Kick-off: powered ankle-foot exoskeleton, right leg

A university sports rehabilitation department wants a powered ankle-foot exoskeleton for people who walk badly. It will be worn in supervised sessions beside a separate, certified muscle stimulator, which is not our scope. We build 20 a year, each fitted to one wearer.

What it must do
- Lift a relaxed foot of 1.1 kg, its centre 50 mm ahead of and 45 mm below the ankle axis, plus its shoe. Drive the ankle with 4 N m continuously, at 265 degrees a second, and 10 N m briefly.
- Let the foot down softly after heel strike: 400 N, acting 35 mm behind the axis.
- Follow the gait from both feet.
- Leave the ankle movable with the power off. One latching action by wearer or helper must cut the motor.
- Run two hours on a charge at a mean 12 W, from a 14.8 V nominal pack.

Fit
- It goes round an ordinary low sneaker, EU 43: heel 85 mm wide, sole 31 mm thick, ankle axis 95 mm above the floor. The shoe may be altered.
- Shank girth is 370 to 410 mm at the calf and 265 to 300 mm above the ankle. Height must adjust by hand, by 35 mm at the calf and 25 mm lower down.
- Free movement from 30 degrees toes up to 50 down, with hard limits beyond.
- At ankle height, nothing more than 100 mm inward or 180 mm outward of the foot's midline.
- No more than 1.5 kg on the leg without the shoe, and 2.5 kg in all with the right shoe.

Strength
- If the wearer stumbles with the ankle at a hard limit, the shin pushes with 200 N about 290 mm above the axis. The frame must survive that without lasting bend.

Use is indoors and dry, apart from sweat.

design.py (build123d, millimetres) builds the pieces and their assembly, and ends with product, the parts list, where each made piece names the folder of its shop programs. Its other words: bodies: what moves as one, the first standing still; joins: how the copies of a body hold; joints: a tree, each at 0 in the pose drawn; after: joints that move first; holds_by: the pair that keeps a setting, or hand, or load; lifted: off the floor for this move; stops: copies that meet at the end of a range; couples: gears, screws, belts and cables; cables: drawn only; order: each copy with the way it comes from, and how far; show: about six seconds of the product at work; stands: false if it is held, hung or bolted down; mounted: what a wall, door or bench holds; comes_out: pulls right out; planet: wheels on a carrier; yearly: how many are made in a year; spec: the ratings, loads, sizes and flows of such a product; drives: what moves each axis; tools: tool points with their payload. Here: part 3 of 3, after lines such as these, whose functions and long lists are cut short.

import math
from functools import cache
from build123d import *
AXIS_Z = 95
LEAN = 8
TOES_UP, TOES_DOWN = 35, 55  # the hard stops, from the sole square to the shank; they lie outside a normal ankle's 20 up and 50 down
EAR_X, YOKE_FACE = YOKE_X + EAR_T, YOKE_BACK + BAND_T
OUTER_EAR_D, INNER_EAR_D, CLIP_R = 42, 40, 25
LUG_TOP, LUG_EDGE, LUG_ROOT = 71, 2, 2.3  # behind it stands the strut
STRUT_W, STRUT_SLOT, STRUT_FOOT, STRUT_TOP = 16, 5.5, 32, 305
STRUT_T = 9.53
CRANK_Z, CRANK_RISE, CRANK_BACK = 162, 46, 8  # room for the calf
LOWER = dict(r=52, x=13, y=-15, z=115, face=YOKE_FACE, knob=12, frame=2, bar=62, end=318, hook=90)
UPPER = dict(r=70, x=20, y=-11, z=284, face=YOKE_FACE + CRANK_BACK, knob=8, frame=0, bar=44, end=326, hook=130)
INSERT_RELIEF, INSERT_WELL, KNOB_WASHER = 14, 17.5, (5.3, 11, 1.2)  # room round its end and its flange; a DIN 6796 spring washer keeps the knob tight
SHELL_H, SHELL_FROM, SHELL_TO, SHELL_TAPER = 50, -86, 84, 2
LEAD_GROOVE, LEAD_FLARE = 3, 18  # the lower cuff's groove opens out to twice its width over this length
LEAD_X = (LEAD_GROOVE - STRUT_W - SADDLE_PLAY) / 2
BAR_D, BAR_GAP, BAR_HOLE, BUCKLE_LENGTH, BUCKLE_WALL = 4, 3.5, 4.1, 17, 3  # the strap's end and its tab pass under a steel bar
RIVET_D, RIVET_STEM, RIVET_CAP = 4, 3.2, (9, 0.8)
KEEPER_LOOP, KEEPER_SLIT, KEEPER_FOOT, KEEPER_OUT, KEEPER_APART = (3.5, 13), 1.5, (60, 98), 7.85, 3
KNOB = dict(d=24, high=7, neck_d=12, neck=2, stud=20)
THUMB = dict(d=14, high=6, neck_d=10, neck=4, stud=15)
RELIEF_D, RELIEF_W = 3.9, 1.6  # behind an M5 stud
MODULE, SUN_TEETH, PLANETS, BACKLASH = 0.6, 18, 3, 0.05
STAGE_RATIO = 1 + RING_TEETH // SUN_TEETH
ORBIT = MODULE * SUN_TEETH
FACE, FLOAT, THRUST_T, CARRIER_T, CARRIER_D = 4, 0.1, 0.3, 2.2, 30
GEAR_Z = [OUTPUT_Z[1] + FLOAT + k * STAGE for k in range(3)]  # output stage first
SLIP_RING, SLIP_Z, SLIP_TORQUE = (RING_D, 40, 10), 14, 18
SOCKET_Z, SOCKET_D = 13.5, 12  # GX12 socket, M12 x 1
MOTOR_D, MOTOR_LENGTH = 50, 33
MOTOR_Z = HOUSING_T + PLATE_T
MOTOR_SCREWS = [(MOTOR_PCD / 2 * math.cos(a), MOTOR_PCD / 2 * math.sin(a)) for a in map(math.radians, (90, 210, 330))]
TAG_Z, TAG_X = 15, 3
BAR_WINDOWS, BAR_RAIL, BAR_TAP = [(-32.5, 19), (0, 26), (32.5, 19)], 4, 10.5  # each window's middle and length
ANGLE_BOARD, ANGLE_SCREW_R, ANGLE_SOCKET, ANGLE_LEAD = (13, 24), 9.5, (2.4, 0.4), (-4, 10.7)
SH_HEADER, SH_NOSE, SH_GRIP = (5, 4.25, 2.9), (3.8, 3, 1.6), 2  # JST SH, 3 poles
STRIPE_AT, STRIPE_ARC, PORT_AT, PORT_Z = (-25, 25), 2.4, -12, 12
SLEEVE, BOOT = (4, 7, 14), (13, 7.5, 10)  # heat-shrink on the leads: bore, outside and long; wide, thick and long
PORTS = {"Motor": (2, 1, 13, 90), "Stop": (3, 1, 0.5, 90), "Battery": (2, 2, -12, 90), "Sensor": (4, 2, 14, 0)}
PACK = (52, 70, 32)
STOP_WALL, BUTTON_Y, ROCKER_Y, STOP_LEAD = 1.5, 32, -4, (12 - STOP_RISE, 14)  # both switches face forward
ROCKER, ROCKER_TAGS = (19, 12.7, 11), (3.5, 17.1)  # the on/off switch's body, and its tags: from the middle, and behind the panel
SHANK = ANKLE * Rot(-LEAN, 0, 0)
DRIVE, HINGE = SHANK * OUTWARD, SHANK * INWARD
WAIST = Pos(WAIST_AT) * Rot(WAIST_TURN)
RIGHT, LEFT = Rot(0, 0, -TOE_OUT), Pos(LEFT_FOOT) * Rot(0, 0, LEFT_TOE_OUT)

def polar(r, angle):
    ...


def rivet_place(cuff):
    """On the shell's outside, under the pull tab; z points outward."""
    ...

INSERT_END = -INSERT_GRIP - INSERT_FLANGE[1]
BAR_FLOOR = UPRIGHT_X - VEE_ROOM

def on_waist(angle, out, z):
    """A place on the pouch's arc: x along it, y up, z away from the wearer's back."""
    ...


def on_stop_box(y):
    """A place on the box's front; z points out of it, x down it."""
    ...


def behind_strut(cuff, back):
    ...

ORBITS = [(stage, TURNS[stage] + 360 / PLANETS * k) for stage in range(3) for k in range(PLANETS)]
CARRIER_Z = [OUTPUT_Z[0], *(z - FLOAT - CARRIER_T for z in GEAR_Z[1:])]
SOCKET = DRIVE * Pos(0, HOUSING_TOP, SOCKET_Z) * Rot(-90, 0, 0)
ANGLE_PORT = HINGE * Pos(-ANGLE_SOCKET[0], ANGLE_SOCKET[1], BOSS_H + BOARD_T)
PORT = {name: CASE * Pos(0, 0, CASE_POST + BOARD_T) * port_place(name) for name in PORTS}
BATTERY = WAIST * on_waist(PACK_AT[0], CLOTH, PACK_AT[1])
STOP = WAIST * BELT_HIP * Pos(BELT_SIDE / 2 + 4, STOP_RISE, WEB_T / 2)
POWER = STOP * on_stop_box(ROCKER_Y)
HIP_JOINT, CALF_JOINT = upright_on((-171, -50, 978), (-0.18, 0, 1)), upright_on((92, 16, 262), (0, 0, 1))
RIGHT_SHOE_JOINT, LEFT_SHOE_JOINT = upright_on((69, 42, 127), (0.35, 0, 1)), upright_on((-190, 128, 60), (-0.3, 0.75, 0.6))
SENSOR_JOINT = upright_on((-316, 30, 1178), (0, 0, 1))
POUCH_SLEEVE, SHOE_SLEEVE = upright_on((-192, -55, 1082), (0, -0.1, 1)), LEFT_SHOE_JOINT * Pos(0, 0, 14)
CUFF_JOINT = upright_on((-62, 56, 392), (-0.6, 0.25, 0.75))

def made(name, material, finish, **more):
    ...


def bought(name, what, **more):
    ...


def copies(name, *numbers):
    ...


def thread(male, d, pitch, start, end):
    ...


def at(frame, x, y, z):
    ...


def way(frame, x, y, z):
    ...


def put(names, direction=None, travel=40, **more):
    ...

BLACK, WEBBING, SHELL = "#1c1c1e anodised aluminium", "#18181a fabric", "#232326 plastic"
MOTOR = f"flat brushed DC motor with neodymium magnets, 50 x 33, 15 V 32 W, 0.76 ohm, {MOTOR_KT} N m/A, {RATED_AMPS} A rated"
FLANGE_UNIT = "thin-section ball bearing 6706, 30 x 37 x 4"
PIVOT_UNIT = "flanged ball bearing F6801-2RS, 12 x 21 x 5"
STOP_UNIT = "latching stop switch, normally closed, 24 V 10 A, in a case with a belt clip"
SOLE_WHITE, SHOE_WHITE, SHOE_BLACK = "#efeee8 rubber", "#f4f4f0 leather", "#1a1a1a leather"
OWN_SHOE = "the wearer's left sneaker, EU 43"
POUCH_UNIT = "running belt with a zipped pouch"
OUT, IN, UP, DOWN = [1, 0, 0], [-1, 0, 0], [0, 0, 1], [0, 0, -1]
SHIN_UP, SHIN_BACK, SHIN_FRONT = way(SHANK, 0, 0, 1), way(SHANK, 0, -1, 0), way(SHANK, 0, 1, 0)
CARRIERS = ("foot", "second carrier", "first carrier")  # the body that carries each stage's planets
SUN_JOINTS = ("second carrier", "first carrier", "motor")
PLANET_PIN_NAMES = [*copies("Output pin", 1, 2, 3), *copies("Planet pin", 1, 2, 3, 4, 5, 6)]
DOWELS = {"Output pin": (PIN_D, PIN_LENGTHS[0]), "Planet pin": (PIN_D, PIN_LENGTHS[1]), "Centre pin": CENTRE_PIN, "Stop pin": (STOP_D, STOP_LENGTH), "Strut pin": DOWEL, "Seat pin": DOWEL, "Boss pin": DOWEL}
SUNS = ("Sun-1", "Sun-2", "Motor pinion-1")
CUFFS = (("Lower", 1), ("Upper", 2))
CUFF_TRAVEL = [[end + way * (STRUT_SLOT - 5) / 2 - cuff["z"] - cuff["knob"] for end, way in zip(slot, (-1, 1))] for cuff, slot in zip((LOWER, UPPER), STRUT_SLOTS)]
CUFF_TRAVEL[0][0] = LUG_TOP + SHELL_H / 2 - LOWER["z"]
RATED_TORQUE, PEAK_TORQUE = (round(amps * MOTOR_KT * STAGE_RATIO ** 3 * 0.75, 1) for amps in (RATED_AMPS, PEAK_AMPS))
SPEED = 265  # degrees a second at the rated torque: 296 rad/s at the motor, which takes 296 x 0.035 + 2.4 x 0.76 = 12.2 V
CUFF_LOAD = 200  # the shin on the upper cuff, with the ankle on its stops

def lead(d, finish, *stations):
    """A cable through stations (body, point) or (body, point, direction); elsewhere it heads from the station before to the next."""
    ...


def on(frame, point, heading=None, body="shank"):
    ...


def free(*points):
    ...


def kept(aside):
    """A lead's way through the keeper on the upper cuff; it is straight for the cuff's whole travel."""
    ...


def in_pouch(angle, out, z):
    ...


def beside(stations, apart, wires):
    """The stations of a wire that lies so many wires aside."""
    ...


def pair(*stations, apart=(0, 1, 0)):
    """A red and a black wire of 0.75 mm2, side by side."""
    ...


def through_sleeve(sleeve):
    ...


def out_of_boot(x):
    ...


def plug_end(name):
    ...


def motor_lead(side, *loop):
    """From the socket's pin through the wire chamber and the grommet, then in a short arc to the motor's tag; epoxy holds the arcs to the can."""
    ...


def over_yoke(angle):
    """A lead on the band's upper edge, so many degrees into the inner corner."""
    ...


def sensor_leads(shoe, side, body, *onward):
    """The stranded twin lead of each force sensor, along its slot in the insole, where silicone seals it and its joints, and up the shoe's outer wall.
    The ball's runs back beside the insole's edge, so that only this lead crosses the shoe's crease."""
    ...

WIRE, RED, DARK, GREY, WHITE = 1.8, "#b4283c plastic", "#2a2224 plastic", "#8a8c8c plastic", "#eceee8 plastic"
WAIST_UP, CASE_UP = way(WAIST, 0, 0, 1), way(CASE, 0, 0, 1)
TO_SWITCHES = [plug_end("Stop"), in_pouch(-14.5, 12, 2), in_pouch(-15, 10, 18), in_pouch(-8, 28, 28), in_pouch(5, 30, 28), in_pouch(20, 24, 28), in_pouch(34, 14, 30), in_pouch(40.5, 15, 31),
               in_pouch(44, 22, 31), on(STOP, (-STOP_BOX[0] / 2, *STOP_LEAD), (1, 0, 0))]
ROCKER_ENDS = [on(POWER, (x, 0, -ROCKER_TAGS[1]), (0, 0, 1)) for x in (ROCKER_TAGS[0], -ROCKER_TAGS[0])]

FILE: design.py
CONTACT_ENDS = [on(STOP * on_stop_box(BUTTON_Y), (x, 0, -18), (0, 0, 1)) for x in (4, -4)]
# Battery rail, 14.8 V: protected pack > red and black pair > 7 A fuse > on/off rocker > stop button > H-bridge, which comparators chop at 6 A whatever the program does.
# Three dark wires join the board to the two switches on the belt. The pack stays plugged in: a 16.8 V 1 A charger goes into the board's socket, and reaches it through a diode and a 2 A fuse.
# Motor: bridge > shunt and 3 A resettable fuse, which ends a stall > red and black pair, through two inline connectors > GX12 plug and socket > white leads > tags. No brake, no fan.
# Logic rail, 5 V, 0.1 A from the board's converter, between rocker and stop button: controller, force sensors and angle sensor. The bridge lets go while the controller's watchdog resets it.
# Sensors: board > eight-core lead > white connector > a grey lead to each shoe's two force sensors, and a white one to the angle board.
# The angle's signal lies between 0.5 and 4.5 V; with a lead open it goes outside these, and the drive lets go. It also lets go when one force sensor stays silent for a stride.
CABLES = [
    *pair(plug_end("Battery"), in_pouch(-13, 16, -20), on(BATTERY, (PACK[0] / 2, -22, 14), (-1, 0, 0)), apart=WAIST_UP),
    *(lead(WIRE, DARK, *beside(TO_SWITCHES, WAIST_UP, k - 1), on(STOP, (-9, y, 6 + 5 * k)), end) for k, (y, end) in enumerate(zip((-16, -12, 16), (*ROCKER_ENDS, CONTACT_ENDS[1])))),
    lead(WIRE, DARK, on(POWER, (-ROCKER_TAGS[0], 1.5, -ROCKER_TAGS[1]), (0, 0, -1)), on(STOP, (-9, 14, 8)), CONTACT_ENDS[0]),
    *pair(plug_end("Motor"), in_pouch(-13.2, 24, 7), in_pouch(PORT_AT - 0.6, 36, PORT_Z - 2), on(WAIST * on_waist(PORT_AT, 47, PORT_Z), (0, 0, 0), (0, 0, 1)),
          *free((-193, -60, 1120)), *through_sleeve(POUCH_SLEEVE), *free((-182, -52, 1036)), on(HIP_JOINT, (0, 0, 11), (0, 0, -1)), apart=(1, 0, 0)),
    *pair(on(HIP_JOINT, (0, 0, -11), (0, 0, -1)), *free((-183, -50, 894), (-162, -45, 815), (-168, -20, 723), (-166, 20, 645), (-156, 25, 588), (-124, 40, 564), (-49, 20, 589), (15, 6, 607),
                                                        (34, 3, 654), (43, 12, 677), (51, 27, 654), (60, 27, 604), (94, 25, 530), (98, 31, 453)), *kept(-KEEPER_APART),
          on(CALF_JOINT, (0, 0, 11), (0, 0, -1))),
    *pair(on(CALF_JOINT, (0, 0, -11), (0, 0, -1)), *free((88, 15, 214), (86, 13, 187)), on(SOCKET, (0, 0, 31), (0, 0, -1))),
    motor_lead(1, (14.5, 28.4, 51), (9.8, 29, 53), (5, 29.6, 51), on(DRIVE, (TAG_X, MOTOR_D / 2 + 5, MOTOR_Z + TAG_Z + 0.3), (0, 0, -1))),
    motor_lead(-1, (13.6, 31.6, 53.1), (6.8, 32.2, 56), (-0.1, 31.6, 53.1), on(DRIVE, (-TAG_X, MOTOR_D / 2 + 5, MOTOR_Z + TAG_Z + 0.3), (0, 0, -1))),
    lead(3, GREY, plug_end("Sensor"), in_pouch(2, 14, 42), in_pouch(-10, 18, 41), in_pouch(-25, 18, 41), in_pouch(-35, 13, 32),
         in_pouch(-40.8, 19, 30), in_pouch(-41.8, 31, 42), on(SENSOR_JOINT, (18, -18, 16), (0, 0, 1)), on(SENSOR_JOINT, (9, -9, 28.5), (-1, 1, 0)), on(SENSOR_JOINT, (0, 0, 16), (0, 0, -1))),
    lead(2.4, GREY, *out_of_boot(4), *free((-298, 4, 1112), (-268, -20, 1014), (-278, -30, 905), (-253, -25, 812), (-198, -20, 772), (-176, 10, 684), (-128, 30, 673), (-106, 40, 703),
                                                                   (-82, 20, 700), (-52, 5, 726), (20, 10, 719), (40, 19, 668), (43, 21, 638), (56, 31, 605), (90, 30, 529), (97, 37, 453)), *kept(KEEPER_APART), *free((95, 29, 262),
                                                                   (90, 38, 203), (85, 42, 162)), on(RIGHT_SHOE_JOINT, (0, 0, 13), (0, 0, -1))),
    lead(2.4, GREY, *out_of_boot(-4), *free((-303, 6, 1110), (-276, 0, 1000), (-281, 0, 883), (-269, 20, 756), (-252, 33, 665), (-248, 41, 625), (-239, 45, 567), (-210, 55, 451), (-181, 65, 352),
                                                                    (-173, 90, 245), (-170, 100, 144), (-166, 88, 88), (-178, 98, 54)), on(LEFT_SHOE_JOINT, (0, 0, -13), (0, 0, 1))),
    lead(2.4, WHITE, *out_of_boot(0), *free((-300, 8, 1112), (-269, -17, 1014), (-279, -27, 905), (-254, -22, 812), (-199, -17, 771), (-175, 13, 682), (-128, 40, 660), (-119, 80, 570),
                                                                    (-126, 80, 500), (-100, 70, 432)), on(CUFF_JOINT, (0, 0, 11), (0, 0, -1))),
    lead(2.4, "black plastic", on(ANGLE_PORT, (0, SH_GRIP, SH_HEADER[2] / 2), (0, 1, 0)), on(HINGE, (ANGLE_LEAD[0], 12.5, ANGLE_LEAD[1]), (-0.4, 1, 0)), on(HINGE, (-11.5, 25, 6.5), (0.2, 1, -0.7)),
         on(HINGE, (-3.5, CLIP_R + 5.4, 2.2), (1, 0, 0)), on(HINGE, (3.5, CLIP_R + 5.4, 2.2), (1, 0, 0)),
         on(SHANK, (-71.5, -25, 28)), *map(over_yoke, (88, 65, 45, 25, 5)), on(SHANK, (-22, -76, 47.6), (1, 0, 0)), on(SHANK, (-10, -78, 60), (0, 0, 1)), on(SHANK, (-(STRUT_W + LEAD_GROOVE) / 2, LEAD_GROOVE / 2 - YOKE_FACE, LUG_TOP)),
         *(on(SHANK, (LEAD_X, LEAD_GROOVE / 2 - cuff["face"], z), (0, 0, 1)) for cuff, z in ((LOWER, LUG_TOP + 12), (LOWER, CRANK_Z - 8), (UPPER, CRANK_Z + CRANK_RISE + 12))),
         on(SHANK, (LEAD_X, LEAD_GROOVE / 2 - UPPER["face"], 307), (0, 0, 1), "upper cuff"),
         *(on(SHANK, p, body="upper cuff") for p in ((-13, -80, 317), (-30, -61, 312), (-51, -33, 310), (-58, -14, 296), (-57, 2, 279))), on(CUFF_JOINT, (0, 0, -11), (0, 0, 1))),
    *sensor_leads(RIGHT, 1, "foot", on(RIGHT, (39, 10, 98), body="foot"), on(RIGHT, (52, 33, 103)), on(RIGHT_SHOE_JOINT, (0, 0, -13), (0, 0, 1))),
    *sensor_leads(LEFT, -1, "shank", on(LEFT, (-38, 0, 87)), through_sleeve(SHOE_SLEEVE)[0], on(LEFT_SHOE_JOINT, (0, 0, 13), (0, 0, -1))),
]

product = {
    "name": "Powered ankle-foot exoskeleton",
    "yearly": 20,
    "pieces": {
        **made("Yoke", "aluminium 7075-T6", BLACK),
        **made("Strut", "aluminium 7075-T6", BLACK),
        **{k: v for side, _ in CUFFS for piece in (
            made(f"{side} shell", "PETG", SHELL), made(f"{side} pad", "foam", "#141416 foam"), made(f"{side} strap", "fabric", WEBBING),
            made(f"{side} tab", "fabric", "#b4b6b4 fabric"), made(f"{side} hook tape", "fabric", WEBBING)) for k, v in piece.items()},
        **made("Lead keeper", "PETG", SHELL),
        **made("Cuff knob", "aluminium 7075-T6", BLACK, threads=[thread(True, 5, 0.8, (0, 0, -RELIEF_W), (0, 0, -KNOB["stud"]))]),
        **made("Cuff insert", "stainless steel 303", "stainless steel", threads=[thread(False, 5, 0.8, (0, 0, 0), (0, 0, INSERT_END))]),
        **made("Gear housing", "aluminium 6061-T6", BLACK),
        **made("Motor plate", "aluminium 6061-T6", BLACK),
        **made("Ring gear", "alloy steel 42CrMo4", "steel"),
        **made("Output shaft", "alloy steel 42CrMo4", "steel"),
        **made("Carrier", "alloy steel 42CrMo4", "steel"),
        **made("Sun", "case-hardening steel 16MnCr5", "steel"),
        **made("Planet", "case-hardening steel 16MnCr5", "steel"),
        **made("Motor pinion", "case-hardening steel 16MnCr5", "steel"),
        **made("Thrust washer", "phosphor bronze", "bronze"),
        **made("Hub spacer", "stainless steel 303", "stainless steel"),
        **made("Upright", "aluminium 7075-T6", BLACK),
        **made("Inner upright", "aluminium 7075-T6", BLACK),
        **made("Inner pivot", "stainless steel 303", "stainless steel"),
        **made("Inner boss", "aluminium 6061-T6", BLACK),
        **made("Angle board", "FR4", "green"),
        **made("Sensor cover", "PETG", SHELL),

        **made("Cross bar", "aluminium 7075-T6", BLACK, threads=[thread(False, 5, 0.8, (s * BAR_FLOOR, 0, 0), (s * (BAR_FLOOR - BAR_TAP), 0, 0)) for s in (-1, 1)]),
        **made("Thumb screw", "free-cutting steel 11SMnPb30", "blackened steel", threads=[thread(True, 5, 0.8, (0, 0, -RELIEF_W), (0, 0, -THUMB["stud"]))]),
        **made("Foot plate", "aluminium 7075-T6", BLACK),
        **made("Insole", "foam", "#55585c foam"),
        # All straps are loop-faced webbing; the hook tape on each thigh strap's lap is not drawn
        **made("Right thigh strap", "fabric", WEBBING),
        **made("Left thigh strap", "fabric", WEBBING),
        **made("Controller case", "PETG", SHELL),
        **made("Controller lid", "PETG", SHELL),
        **made("Controller board", "FR4", "green"),
        **bought("Motor", MOTOR, material="steel", finish="#d9dad6 metal", grams=110, threads=[thread(False, 3, 0.5, (x, y, 0), (x, y, 4)) for x, y in MOTOR_SCREWS]),
        **bought("Motor rotor", MOTOR, material="steel", finish="copper", grams=60),
        **bought("Output bearing outer ring", "BEARING 6902"),  # with rubber seals, which keep the gear grease in
        **bought("Output bearing inner ring", "BEARING 6902"),
        **bought("Flange bearing outer ring", FLANGE_UNIT, material="steel", finish="steel", grams=5),
        **bought("Flange bearing inner ring", FLANGE_UNIT, material="steel", finish="steel", grams=3),
        **bought("Snap ring", "snap ring for bores SB 28", material="spring steel", finish="blackened steel", flexible=True),
        **bought("Tolerance ring", f"torque-limiting tolerance ring 38 x 40 x 10, slips at {SLIP_TORQUE} N m", material="spring steel", finish="steel", grams=3),
        **bought("Pivot bearing outer ring", PIVOT_UNIT, material="steel", finish="steel", grams=5),
        **bought("Pivot bearing inner ring", PIVOT_UNIT, material="steel", finish="steel", grams=2),
        **{k: v for name, (d, length) in DOWELS.items() for k, v in bought(name, f"hardened dowel pin ISO 8734 {d} x {length}", material="hardened steel", finish="steel").items()},
        **bought("Buckle bar", f"stainless dowel pin ISO 2338 {BAR_D} x {SHELL_H}", material="stainless steel", finish="stainless steel"),
        **bought("Rivet stem", f"stem of a tubular strap rivet, head {RIVET_CAP[0]} across", material="brass", finish="nickel"),
        **bought("Rivet cap", f"cap of a tubular strap rivet, {RIVET_CAP[0]} across", material="brass", finish="nickel"),
        # Screws into metal take medium thread-locker, the thumb screws too; the cuff knobs and the case's screws take none, and the cover's have a nylon patch and 0.15 N m
        **bought("Strut screw", "ISO7380 M4x16", finish="blackened steel"),
        **bought("Housing screw", "ISO4762 M3x35", finish="blackened steel"),
        **bought("Motor screw", "ISO10642 M3x6"),
        **bought("Plate screw", "ISO4762 M3x10", finish="blackened steel"),
        **bought("Hub screw", "ISO7380 M4x8", finish="blackened steel"),
        **bought("Hub washer", "hardened large washer 4.3 x 16 x 1.5", material="hardened steel", finish="blackened steel"),
        **bought("Pivot shim", "shim ring DIN 988 8 x 14 x 0.5", material="steel", finish="steel"),
        **bought("Board screw", "ISO4762 M2x5"),
        **bought("Boss screw", "ISO7380 M3x10", finish="stainless steel"),
        **bought("Cover screw", "ISO7380 M2.5x10", finish="stainless steel"),
        **bought("Cover washer", "ISO7089 M2.5", finish="stainless steel"),
        **bought("Clip screw", "ISO7380 M3x6"),
        **bought("Foot screw", "ISO10642 M4x16", finish="stainless steel"),
        **bought("Case screw", "ISO7380 M3x20"),
        **bought("Knob washer", "conical spring washer DIN 6796 M5", material="spring steel", finish="blackened steel"),  # drawn flat
        **bought("Case insert", "INSERT M3x4"),
        **bought("E-clip", "DIN6799 6"),
        **bought("Magnet", "diametrically magnetised NdFeB disc magnet 4 x 2", material="steel", finish="nickel"),
        **bought("Lead clip", "nylon P-clip for 2.4 mm cable", material="PA6", finish="black plastic"),
        **bought("Grommet", "rubber sleeve grommet, 4 mm bore", material="rubber", finish="#3c4044 rubber"),
        **bought("Motor socket", "GX12 panel socket, 4 poles, 5 A each, two to a lead", material="zinc", finish="nickel", grams=5, threads=[thread(True, SOCKET_D, 1, (0, 0, 0), (0, 0, -7))]),
        **bought("Motor plug", "GX12 cable plug with cable clamp, 4 poles, 5 A each, two to a lead", material="zinc", finish="#9a9c9a metal", grams=9),
        **bought("Force sensor", "force-sensing resistor FSR 402", material="PET", finish="#2e5a3c plastic", grams=0.3),
        **bought("Right sole", "rubber cupsole, EU 43, right, slotted and recessed by the shoemaker", material="rubber", finish=SOLE_WHITE, grams=220),
        **bought("Right upper", "laced sneaker upper, EU 43, right", material="leather", finish=SHOE_WHITE, grams=130),
        **bought("Right heel tab", "laced sneaker upper, EU 43, right", material="leather", finish=SHOE_BLACK, grams=4),
        **bought("Left sole", OWN_SHOE, material="rubber", finish=SOLE_WHITE, grams=220, prop=True),
        **bought("Left upper", OWN_SHOE, material="leather", finish=SHOE_WHITE, grams=130, prop=True),
        **bought("Left heel tab", OWN_SHOE, material="leather", finish=SHOE_BLACK, grams=4, prop=True),
        **bought("Left stripe", POUCH_UNIT, material="fabric", finish="#77797a fabric", grams=1),
        **bought("Right stripe", POUCH_UNIT, material="fabric", finish="#77797a fabric", grams=1),
        **bought("Left zip loop", POUCH_UNIT, material="fabric", finish="#77797a fabric", grams=0.2),
        **bought("Right zip loop", POUCH_UNIT, material="fabric", finish="#77797a fabric", grams=0.2),
        **bought("Pouch", POUCH_UNIT, material="fabric", finish=WEBBING, grams=55),
        **bought("Pouch flap", POUCH_UNIT, material="fabric", finish=WEBBING, grams=15),
        **bought("Belt", POUCH_UNIT, material="fabric", finish=WEBBING, grams=45),
        **bought("Zip", POUCH_UNIT, material="fabric", finish="#b8f028 fabric", grams=8),
        **bought("Zip pull", POUCH_UNIT, material="rubber", finish="#b8f028 rubber", grams=2),
        **bought("Pouch stud", POUCH_UNIT, material="rubber", finish="#b8f028 rubber", grams=1),
        **bought("Lead port", POUCH_UNIT, material="rubber", finish="#262829 rubber", grams=3),
        **bought("Battery", "hard-case lithium polymer battery pack 4S 14.8 V 2 Ah with protection circuit and thermistor", material="plastic", finish="#2a4f9a plastic", grams=215),
        **bought("Stop switch", STOP_UNIT, material="ABS", finish="black plastic", grams=38),
        **bought("Stop button", STOP_UNIT, material="ABS", finish="#c0281e plastic", grams=2),
        **bought("Power switch", "SWITCH rocker", finish="black plastic"),  # 10 A
        **bought("Charge socket", "DC socket PJ-102AH for a 5.5 x 2.1 plug, 24 V 5 A", material="PA6", finish="black plastic", grams=1.5),
        **{k: v for name, (columns, rows, *_) in PORTS.items() for piece in (
            bought(f"{name} header", f"Micro-Fit 3.0 right-angle header, {rows} x {columns} poles, {5 if columns > 3 else 7} A", material="PA6", finish="black plastic", grams=0.3 * rows * columns),
            bought(f"{name} receptacle", f"Micro-Fit 3.0 plug with latch, {rows} x {columns} poles, {5 if columns > 3 else 7} A", material="PA6", finish="black plastic", grams=0.3 * rows * columns)) for k, v in piece.items()},
        **bought("Angle header", "JST SH side-entry header, 3 poles", material="PA6", finish="white plastic", grams=0.1),
        **bought("Angle receptacle", "JST SH friction plug, 3 poles", material="PA6", finish="white plastic", grams=0.1),
        # Each inline connector is a plug mated with its socket, drawn as one piece
        **bought("Inline connector", "keyed inline connector, 2 poles, 7 A", material="PA6", finish="white plastic", grams=2),
        **bought("Cuff connector", "keyed inline connector, 3 poles, 3 A, black", material="PA6", finish="black plastic", grams=2),
        **bought("Shoe connector", "keyed inline connector, 3 poles, 3 A", material="PA6", finish="#d8d428 plastic", grams=2),
        **bought("Sensor connector", "keyed inline connector, 8 poles, 3 A", material="PA6", finish="white plastic", grams=4),
        **bought("Connector boot", "heat-shrink boot for three leads", material="rubber", finish="#2c302e rubber", grams=0.6),
        **bought("Lead sleeve", f"heat-shrink sleeve, {SLEEVE[2]} long", material="rubber", finish="#2c302e rubber", grams=0.4),
    },
    "bodies": {
        "shank": ["Yoke-1"],
        "foot": ["Output shaft-1", "Centre pin-1", "Hub spacer-1", "Inner pivot-1", "Pivot bearing inner ring-1", "Pivot shim-1", "E-clip-1", "Magnet-1", "Cross bar-1", "Foot plate-1", "Insole-1",
                 "Upright-1", "Inner upright-1", "Right sole-1", "Right upper-1", "Right heel tab-1", *copies("Output pin", 1, 2, 3), *copies("Foot screw", 1, 2, 3, 4),
                 "Output bearing inner ring-1", "Flange bearing inner ring-1", *(c for name in ("Seat pin", "Hub washer", "Hub screw", "Thumb screw", "Force sensor") for c in copies(name, 1, 2))],
        **{f"{side.lower()} cuff": [f"Cuff insert-{n}", f"Knob washer-{n}", f"Rivet stem-{n}", f"Rivet cap-{n}", f"Buckle bar-{n}", *(f"{side} {piece}-1" for piece in ("shell", "pad", "strap", "tab", "hook tape"))] + ["Lead keeper-1"] * (n == 2) for side, n in CUFFS},
        **{f"{side.lower()} knob": [f"Cuff knob-{n}"] for side, n in CUFFS},
        "second carrier": ["Carrier-1", "Sun-1", *copies("Planet pin", 1, 2, 3)],
        "first carrier": ["Carrier-2", "Sun-2", *copies("Planet pin", 4, 5, 6)],
        "rotor": ["Motor rotor-1", "Motor pinion-1"],
        **{f"planet {n}": [f"Planet-{n}"] for n in range(1, 10)},
    },
    "joins": [
        *([pin, "Yoke-1", "press"] for name in ("Stop pin", "Strut pin") for pin in copies(name, 1, 2)), ["Boss pin-1", "Yoke-1", "press"],
        ["Seat pin-1", "Upright-1", "press"], ["Seat pin-2", "Inner upright-1", "press"], ["Upright-1", "Output shaft-1", "press"], ["Inner upright-1", "Inner pivot-1", "press"],
        *([f"Sun-{n}", f"Carrier-{n}", "press"] for n in (1, 2)),
        # Pressed bearing seats are N7 and k5, and the flange bearing's outer ring slides in H7; all are drawn at their nominal size
        ["Output bearing outer ring-1", "Gear housing-1", "press"], ["Flange bearing inner ring-1", "Output shaft-1", "press"], ["Pivot bearing outer ring-1", "Yoke-1", "press"],
        ["Snap ring-1", "Gear housing-1", "snap"], ["Tolerance ring-1", "Gear housing-1", "press"], ["Ring gear-1", "Tolerance ring-1", "press"], ["Centre pin-1", "Output shaft-1", "press"],
        *([pin, ("Output shaft-1", "Carrier-1", "Carrier-2")[stage], "press"] for pin, (stage, _) in zip(PLANET_PIN_NAMES, ORBITS)),
        ["Motor pinion-1", "Motor rotor-1", "glue"], ["Magnet-1", "Inner pivot-1", "glue"], ["E-clip-1", "Inner pivot-1", "snap"],
        ["Motor plug-1", "Motor socket-1", "clamp"],  # its coupling nut screws onto the socket
        ["Lead keeper-1", "Upper shell-1", "glue"],  # epoxy
        ["Angle header-1", "Angle board-1", "solder"], ["Angle receptacle-1", "Angle header-1", "press"],
        # The cuffs' inserts are pressed in warm and the case's are melted in; epoxy keeps the buckle bars in their lugs; hook tape and pull tab are sewn on while the strap lies flat
        *(join for side, n in CUFFS for join in (
            [f"Cuff insert-{n}", f"{side} shell-1", "press"], [f"Buckle bar-{n}", f"{side} shell-1", "glue"], [f"{side} pad-1", f"{side} shell-1", "glue"],
            [f"{side} hook tape-1", f"{side} strap-1", "sew"], [f"{side} tab-1", f"{side} strap-1", "sew"], [f"Rivet cap-{n}", f"Rivet stem-{n}", "crimp"])),
        *([insert, "Controller case-1", "press"] for insert in copies("Case insert", 1, 2, 3, 4)),
        *([f"Force sensor-{n}", f"Insole-{(n + 1) // 2}", "glue"] for n in (1, 2, 3, 4)),
        ["Foot plate-1", "Right sole-1", "glue"], ["Cross bar-1", "Right sole-1", "glue"],  # polyurethane, which also seals the sole's slot
        ["Charge socket-1", "Controller board-1", "solder"], ["Power switch-1", "Stop switch-1", "snap"],
        *(join for name in PORTS for join in ([f"{name} header-1", "Controller board-1", "solder"], [f"{name} receptacle-1", f"{name} header-1", "snap"])),
        ["Insole-1", "Foot plate-1", "rests"], ["Insole-2", "Left sole-1", "rests"],
        ["Right upper-1", "Right sole-1", "glue"],  # as the shoe is sold
        ["Controller case-1", "Pouch-1", "rests"], ["Battery-1", "Pouch-1", "rests"], ["Stop switch-1", "Belt-1", "clamp"],  # the switch has a sprung belt clip
    ],
    "joints": [
        {"name": "ankle", "type": "hinge", "on": "shank", "moves": "foot", "at": [0, 0, AXIS_Z], "axis": OUT, "range": [-TOES_DOWN - LEAN, TOES_UP - LEAN], "lifted": True},
        *({"name": name, "type": "hinge", "on": "shank", "moves": body, "at": at(DRIVE, 0, 0, z), "axis": OUT}
          for name, body, z in zip(SUN_JOINTS, ("second carrier", "first carrier", "rotor"), (*CARRIER_Z[1:], MOTOR_Z))),
        *({"name": f"planet {n + 1}", "type": "hinge", "on": CARRIERS[stage], "moves": f"planet {n + 1}", "at": at(DRIVE, *polar(ORBIT, a), GEAR_Z[stage] + FACE / 2), "axis": OUT}
          for n, (stage, a) in enumerate(ORBITS)),
        *(joint for (side, n), cuff, travel in zip(CUFFS, (LOWER, UPPER), CUFF_TRAVEL) for name in [side.lower()] for joint in (
            {"name": f"{name} cuff", "type": "slide", "on": "shank", "moves": f"{name} cuff", "at": at(behind_strut(cuff, 0), 0, 0, 0), "axis": SHIN_UP, "range": travel,
             "after": {f"{name} knob": 360}, "holds_by": [f"Cuff insert-{n}", "Strut-1"]},
            {"name": f"{name} knob", "type": "screw", "on": f"{name} cuff", "moves": f"{name} knob", "at": at(behind_strut(cuff, 0), 0, 0, 0), "axis": SHIN_BACK, "pitch": 0.8,
             "range": [0, 360 * math.ceil((KNOB["stud"] - STRUT_T - KNOB_WASHER[2]) / 0.8)], "comes_out": True})),
    ],
    "stops": [*({"joint": "ankle", "at": end - LEAN, "between": ["Upright-1", "Stop pin-1"]} for end in (-TOES_DOWN, TOES_UP)),
              {"joint": "lower cuff", "at": CUFF_TRAVEL[0][0], "between": ["Lower shell-1", "Yoke-1"]},
              {"joint": "lower cuff", "at": CUFF_TRAVEL[0][1], "between": ["Cuff knob-1", "Strut-1"]},
              *({"joint": "upper cuff", "at": end, "between": ["Cuff knob-2", "Strut-1"]} for end in CUFF_TRAVEL[1])],
    "couples": [
        *({"follows": f"planet {n + 1}", "drive": ("ankle", *SUN_JOINTS)[stage], "ratio": 1 - STAGE_RATIO, "between": [f"Planet-{n + 1}", "Ring gear-1"], "planet": True}
          for n, (stage, _) in enumerate(ORBITS)),
        *({"follows": SUN_JOINTS[stage], "drive": ("ankle", *SUN_JOINTS)[stage], "ratio": STAGE_RATIO, "between": [SUNS[stage], f"Planet-{PLANETS * stage + 1}"], "planet": True}
          for stage in range(3)),
    ],
    "drives": [{"joint": "ankle", "by": ["Motor-1", "Motor rotor-1"], "rated": RATED_TORQUE, "peak": PEAK_TORQUE, "speed": SPEED, "brake": False}],
    "tools": [{"on": "Foot plate-1", "at": [0, 50, 50], "payload_kg": 1.1}],  # the wearer's relaxed foot, at its centre of mass
    "stands": False,
    "mounted": ["Upper pad-1", "Lower pad-1", "Right thigh strap-1", "Left thigh strap-1", "Belt-1", "Pouch-1", "Left sole-1"],
    "order": [
        put("Yoke-1"), put("Stop pin-1", OUT), put(["Stop pin-2", "Boss pin-1"], IN), put(copies("Strut pin", 1, 2), SHIN_BACK), put(["Pivot bearing outer ring-1", "Pivot bearing inner ring-1"], IN),
        {"group": "output", "steps": [put("Output shaft-1"), put(["Centre pin-1", *copies("Output pin", 1, 2, 3)], OUT), put(["Flange bearing outer ring-1", "Flange bearing inner ring-1"], IN)]},
        {"group": "second carrier", "steps": [put("Carrier-1"), put("Sun-1", IN), put(copies("Planet pin", 1, 2, 3), OUT)]},
        {"group": "first carrier", "steps": [put("Carrier-2"), put("Sun-2", IN), put(copies("Planet pin", 4, 5, 6), OUT)]},
        {"group": "motor", "steps": [put(["Motor-1", "Motor rotor-1"]), put("Motor plate-1", IN), put(copies("Motor screw", 1, 2, 3), IN), put("Motor pinion-1", IN), put("Grommet-1", OUT)]},
        {"group": "drive", "steps": [
            put("Gear housing-1"), put(["Output bearing outer ring-1", "Output bearing inner ring-1"], OUT), put("Snap ring-1", OUT), put("@output", OUT, 50),
            put("Tolerance ring-1", OUT), put("Ring gear-1", OUT),
            *(step for stage, group in enumerate((None, "@second carrier", "@first carrier")) for step in (
                *([put(group, OUT)] if group else []), put([f"Planet-{PLANETS * stage + k}" for k in (1, 2, 3)], OUT), put(f"Thrust washer-{stage + 1}", OUT))),
            put("Motor socket-1", SHIN_UP), put("@motor", OUT), put(copies("Plate screw", 1, 2), OUT, 50)]},
        put("@drive", OUT), put(copies("Housing screw", 1, 2, 3), OUT, 80),
        # A draw bolt in the shaft's thread pulls the upright onto its hexagon, so that the bearings take no pressing force
        {"group": "upright", "steps": [put("Upright-1"), put("Seat pin-1", IN)]},
        put("Hub spacer-1", IN, 20), put("@upright", IN, 20), put("Hub washer-1", IN, 20), put("Hub screw-1", IN, 20),
        {"group": "inner upright", "steps": [put("Inner upright-1"), put("Seat pin-2", OUT), put("Inner pivot-1", IN), put("Magnet-1", IN), put("Hub washer-2", OUT), put("Hub screw-2", OUT)]},
        {"group": "angle sensor", "steps": [put("Angle board-1"), put("Angle header-1", IN, 10), put("Angle receptacle-1", SHIN_UP, 15)]},
        put("@inner upright", OUT, 25), put("Pivot shim-1", IN), put("E-clip-1", way(HINGE, 0, -1, 0), 30), put("Inner boss-1", IN), put(copies("Boss screw", 1, 2), IN),
        put("@angle sensor", IN), put(copies("Board screw", 1, 2), IN),
        put("Sensor cover-1", IN), put(copies("Cover washer", 1, 2), IN), put(copies("Cover screw", 1, 2), IN), put("Lead clip-1", IN), put("Clip screw-1", IN),
        put("Strut-1", SHIN_BACK), put(copies("Strut screw", 1, 2), SHIN_BACK),
        *(step for side, n in CUFFS for step in (
            {"group": f"{side} cuff", "steps": [put(f"{side} shell-1"), put(f"Cuff insert-{n}", SHIN_FRONT), put(f"Buckle bar-{n}", SHIN_UP, 55), put(f"{side} strap-1", in_place="threaded"),
                                                put(f"{side} hook tape-1", SHIN_UP), put(f"{side} tab-1", way(SHANK, -0.8, -0.6, 0)),
                                                *(put(f"Rivet {part}-{n}", way(SHANK * rivet_place((LOWER, UPPER)[n - 1]), 0, 0, out), 15) for part, out in (("stem", -1), ("cap", 1))),
                                                put(f"{side} pad-1", SHIN_UP, 70)]},
            put(f"@{side} cuff", SHIN_FRONT), put(f"Knob washer-{n}", SHIN_BACK), put(f"Cuff knob-{n}", SHIN_BACK))),
        put("Lead keeper-1", OUT),
        # Both shoes come whole, and plate, sensors and insoles go in through their openings; here the uppers go on last
        {"group": "right insole", "steps": [put("Insole-1"), put(copies("Force sensor", 1, 2), DOWN)]},
        {"group": "right shoe", "steps": [put("Right sole-1"), put("Cross bar-1", OUT, 130), put("Foot plate-1", UP), put(copies("Foot screw", 1, 2, 3, 4), UP),
                                          put("@right insole", UP), put(["Right upper-1", "Right heel tab-1"], UP, 60)]},
        put("@right shoe", DOWN, 120), put("Thumb screw-1", OUT), put("Thumb screw-2", IN),
        put("Motor plug-1", SHIN_UP, 15),
        {"group": "left insole", "steps": [put("Insole-2"), put(copies("Force sensor", 3, 4), DOWN)]},
        {"group": "left shoe", "steps": [put("Left sole-1"), put("@left insole", UP), put(["Left upper-1", "Left heel tab-1"], UP, 60)]},
        put("@left shoe", IN, 100), put(["Right thigh strap-1", "Left thigh strap-1"], in_place="wound"),
        {"group": "board", "steps": [put("Controller board-1"), put(["Charge socket-1", *(f"{name} header-1" for name in PORTS)], CASE_UP, 20)]},
        {"group": "controller", "steps": [put("Controller case-1"), put(copies("Case insert", 1, 2, 3, 4), CASE_UP), put("@board", CASE_UP), put("Controller lid-1", CASE_UP),
                                          put(copies("Case screw", 1, 2, 3, 4), CASE_UP), *(put(f"{name} receptacle-1", way(PORT[name], 0, 1, 0), 20) for name in PORTS)]},
        # The pouch comes whole and is unzipped to fill it; here its flap goes on last
        put(["Pouch-1", "Belt-1", "Left stripe-1", "Right stripe-1", "Lead port-1", "Pouch stud-1", "Zip pull-3"], UP, 120),
        put("@controller", WAIST_UP, 100), put("Battery-1", WAIST_UP, 100), put(["Pouch flap-1", "Zip-1", "Left zip loop-1", "Right zip loop-1", *copies("Zip pull", 1, 2)], WAIST_UP, 70),
        put(["Stop switch-1", "Stop button-1"], WAIST_UP, 80), put("Power switch-1", way(POWER, 0, 0, 1), 20),
        put(["Connector boot-1", *copies("Lead sleeve", 1, 2)], [0, -1, 0], 8),
        put(["Inline connector-1", "Inline connector-2", "Cuff connector-1", "Shoe connector-1", "Shoe connector-2", "Sensor connector-1"], [0, -1, 0], 8),
    ],
    "cables": CABLES,
    "show": [{"move": {"ankle": angle}, "seconds": seconds} for angle, seconds in 3 * ((-20, 0.2), (9, 0.6), (-32, 0.3), (0, 0.4)) + ((-45, 0.5), (20, 0.8), (0, 0.3))],
    "spec": {"grams": 1925,
             "volts": 14.8, "watts": 12, "run_hours": 2,
             "loads": [{"joint": "ankle", "newton_metres": SLIP_TORQUE}, {"on": "Strut-1", "newtons": CUFF_LOAD, "way": SHIN_FRONT, "at": at(behind_strut(UPPER, 0), 0, 0, 0)}]},
}
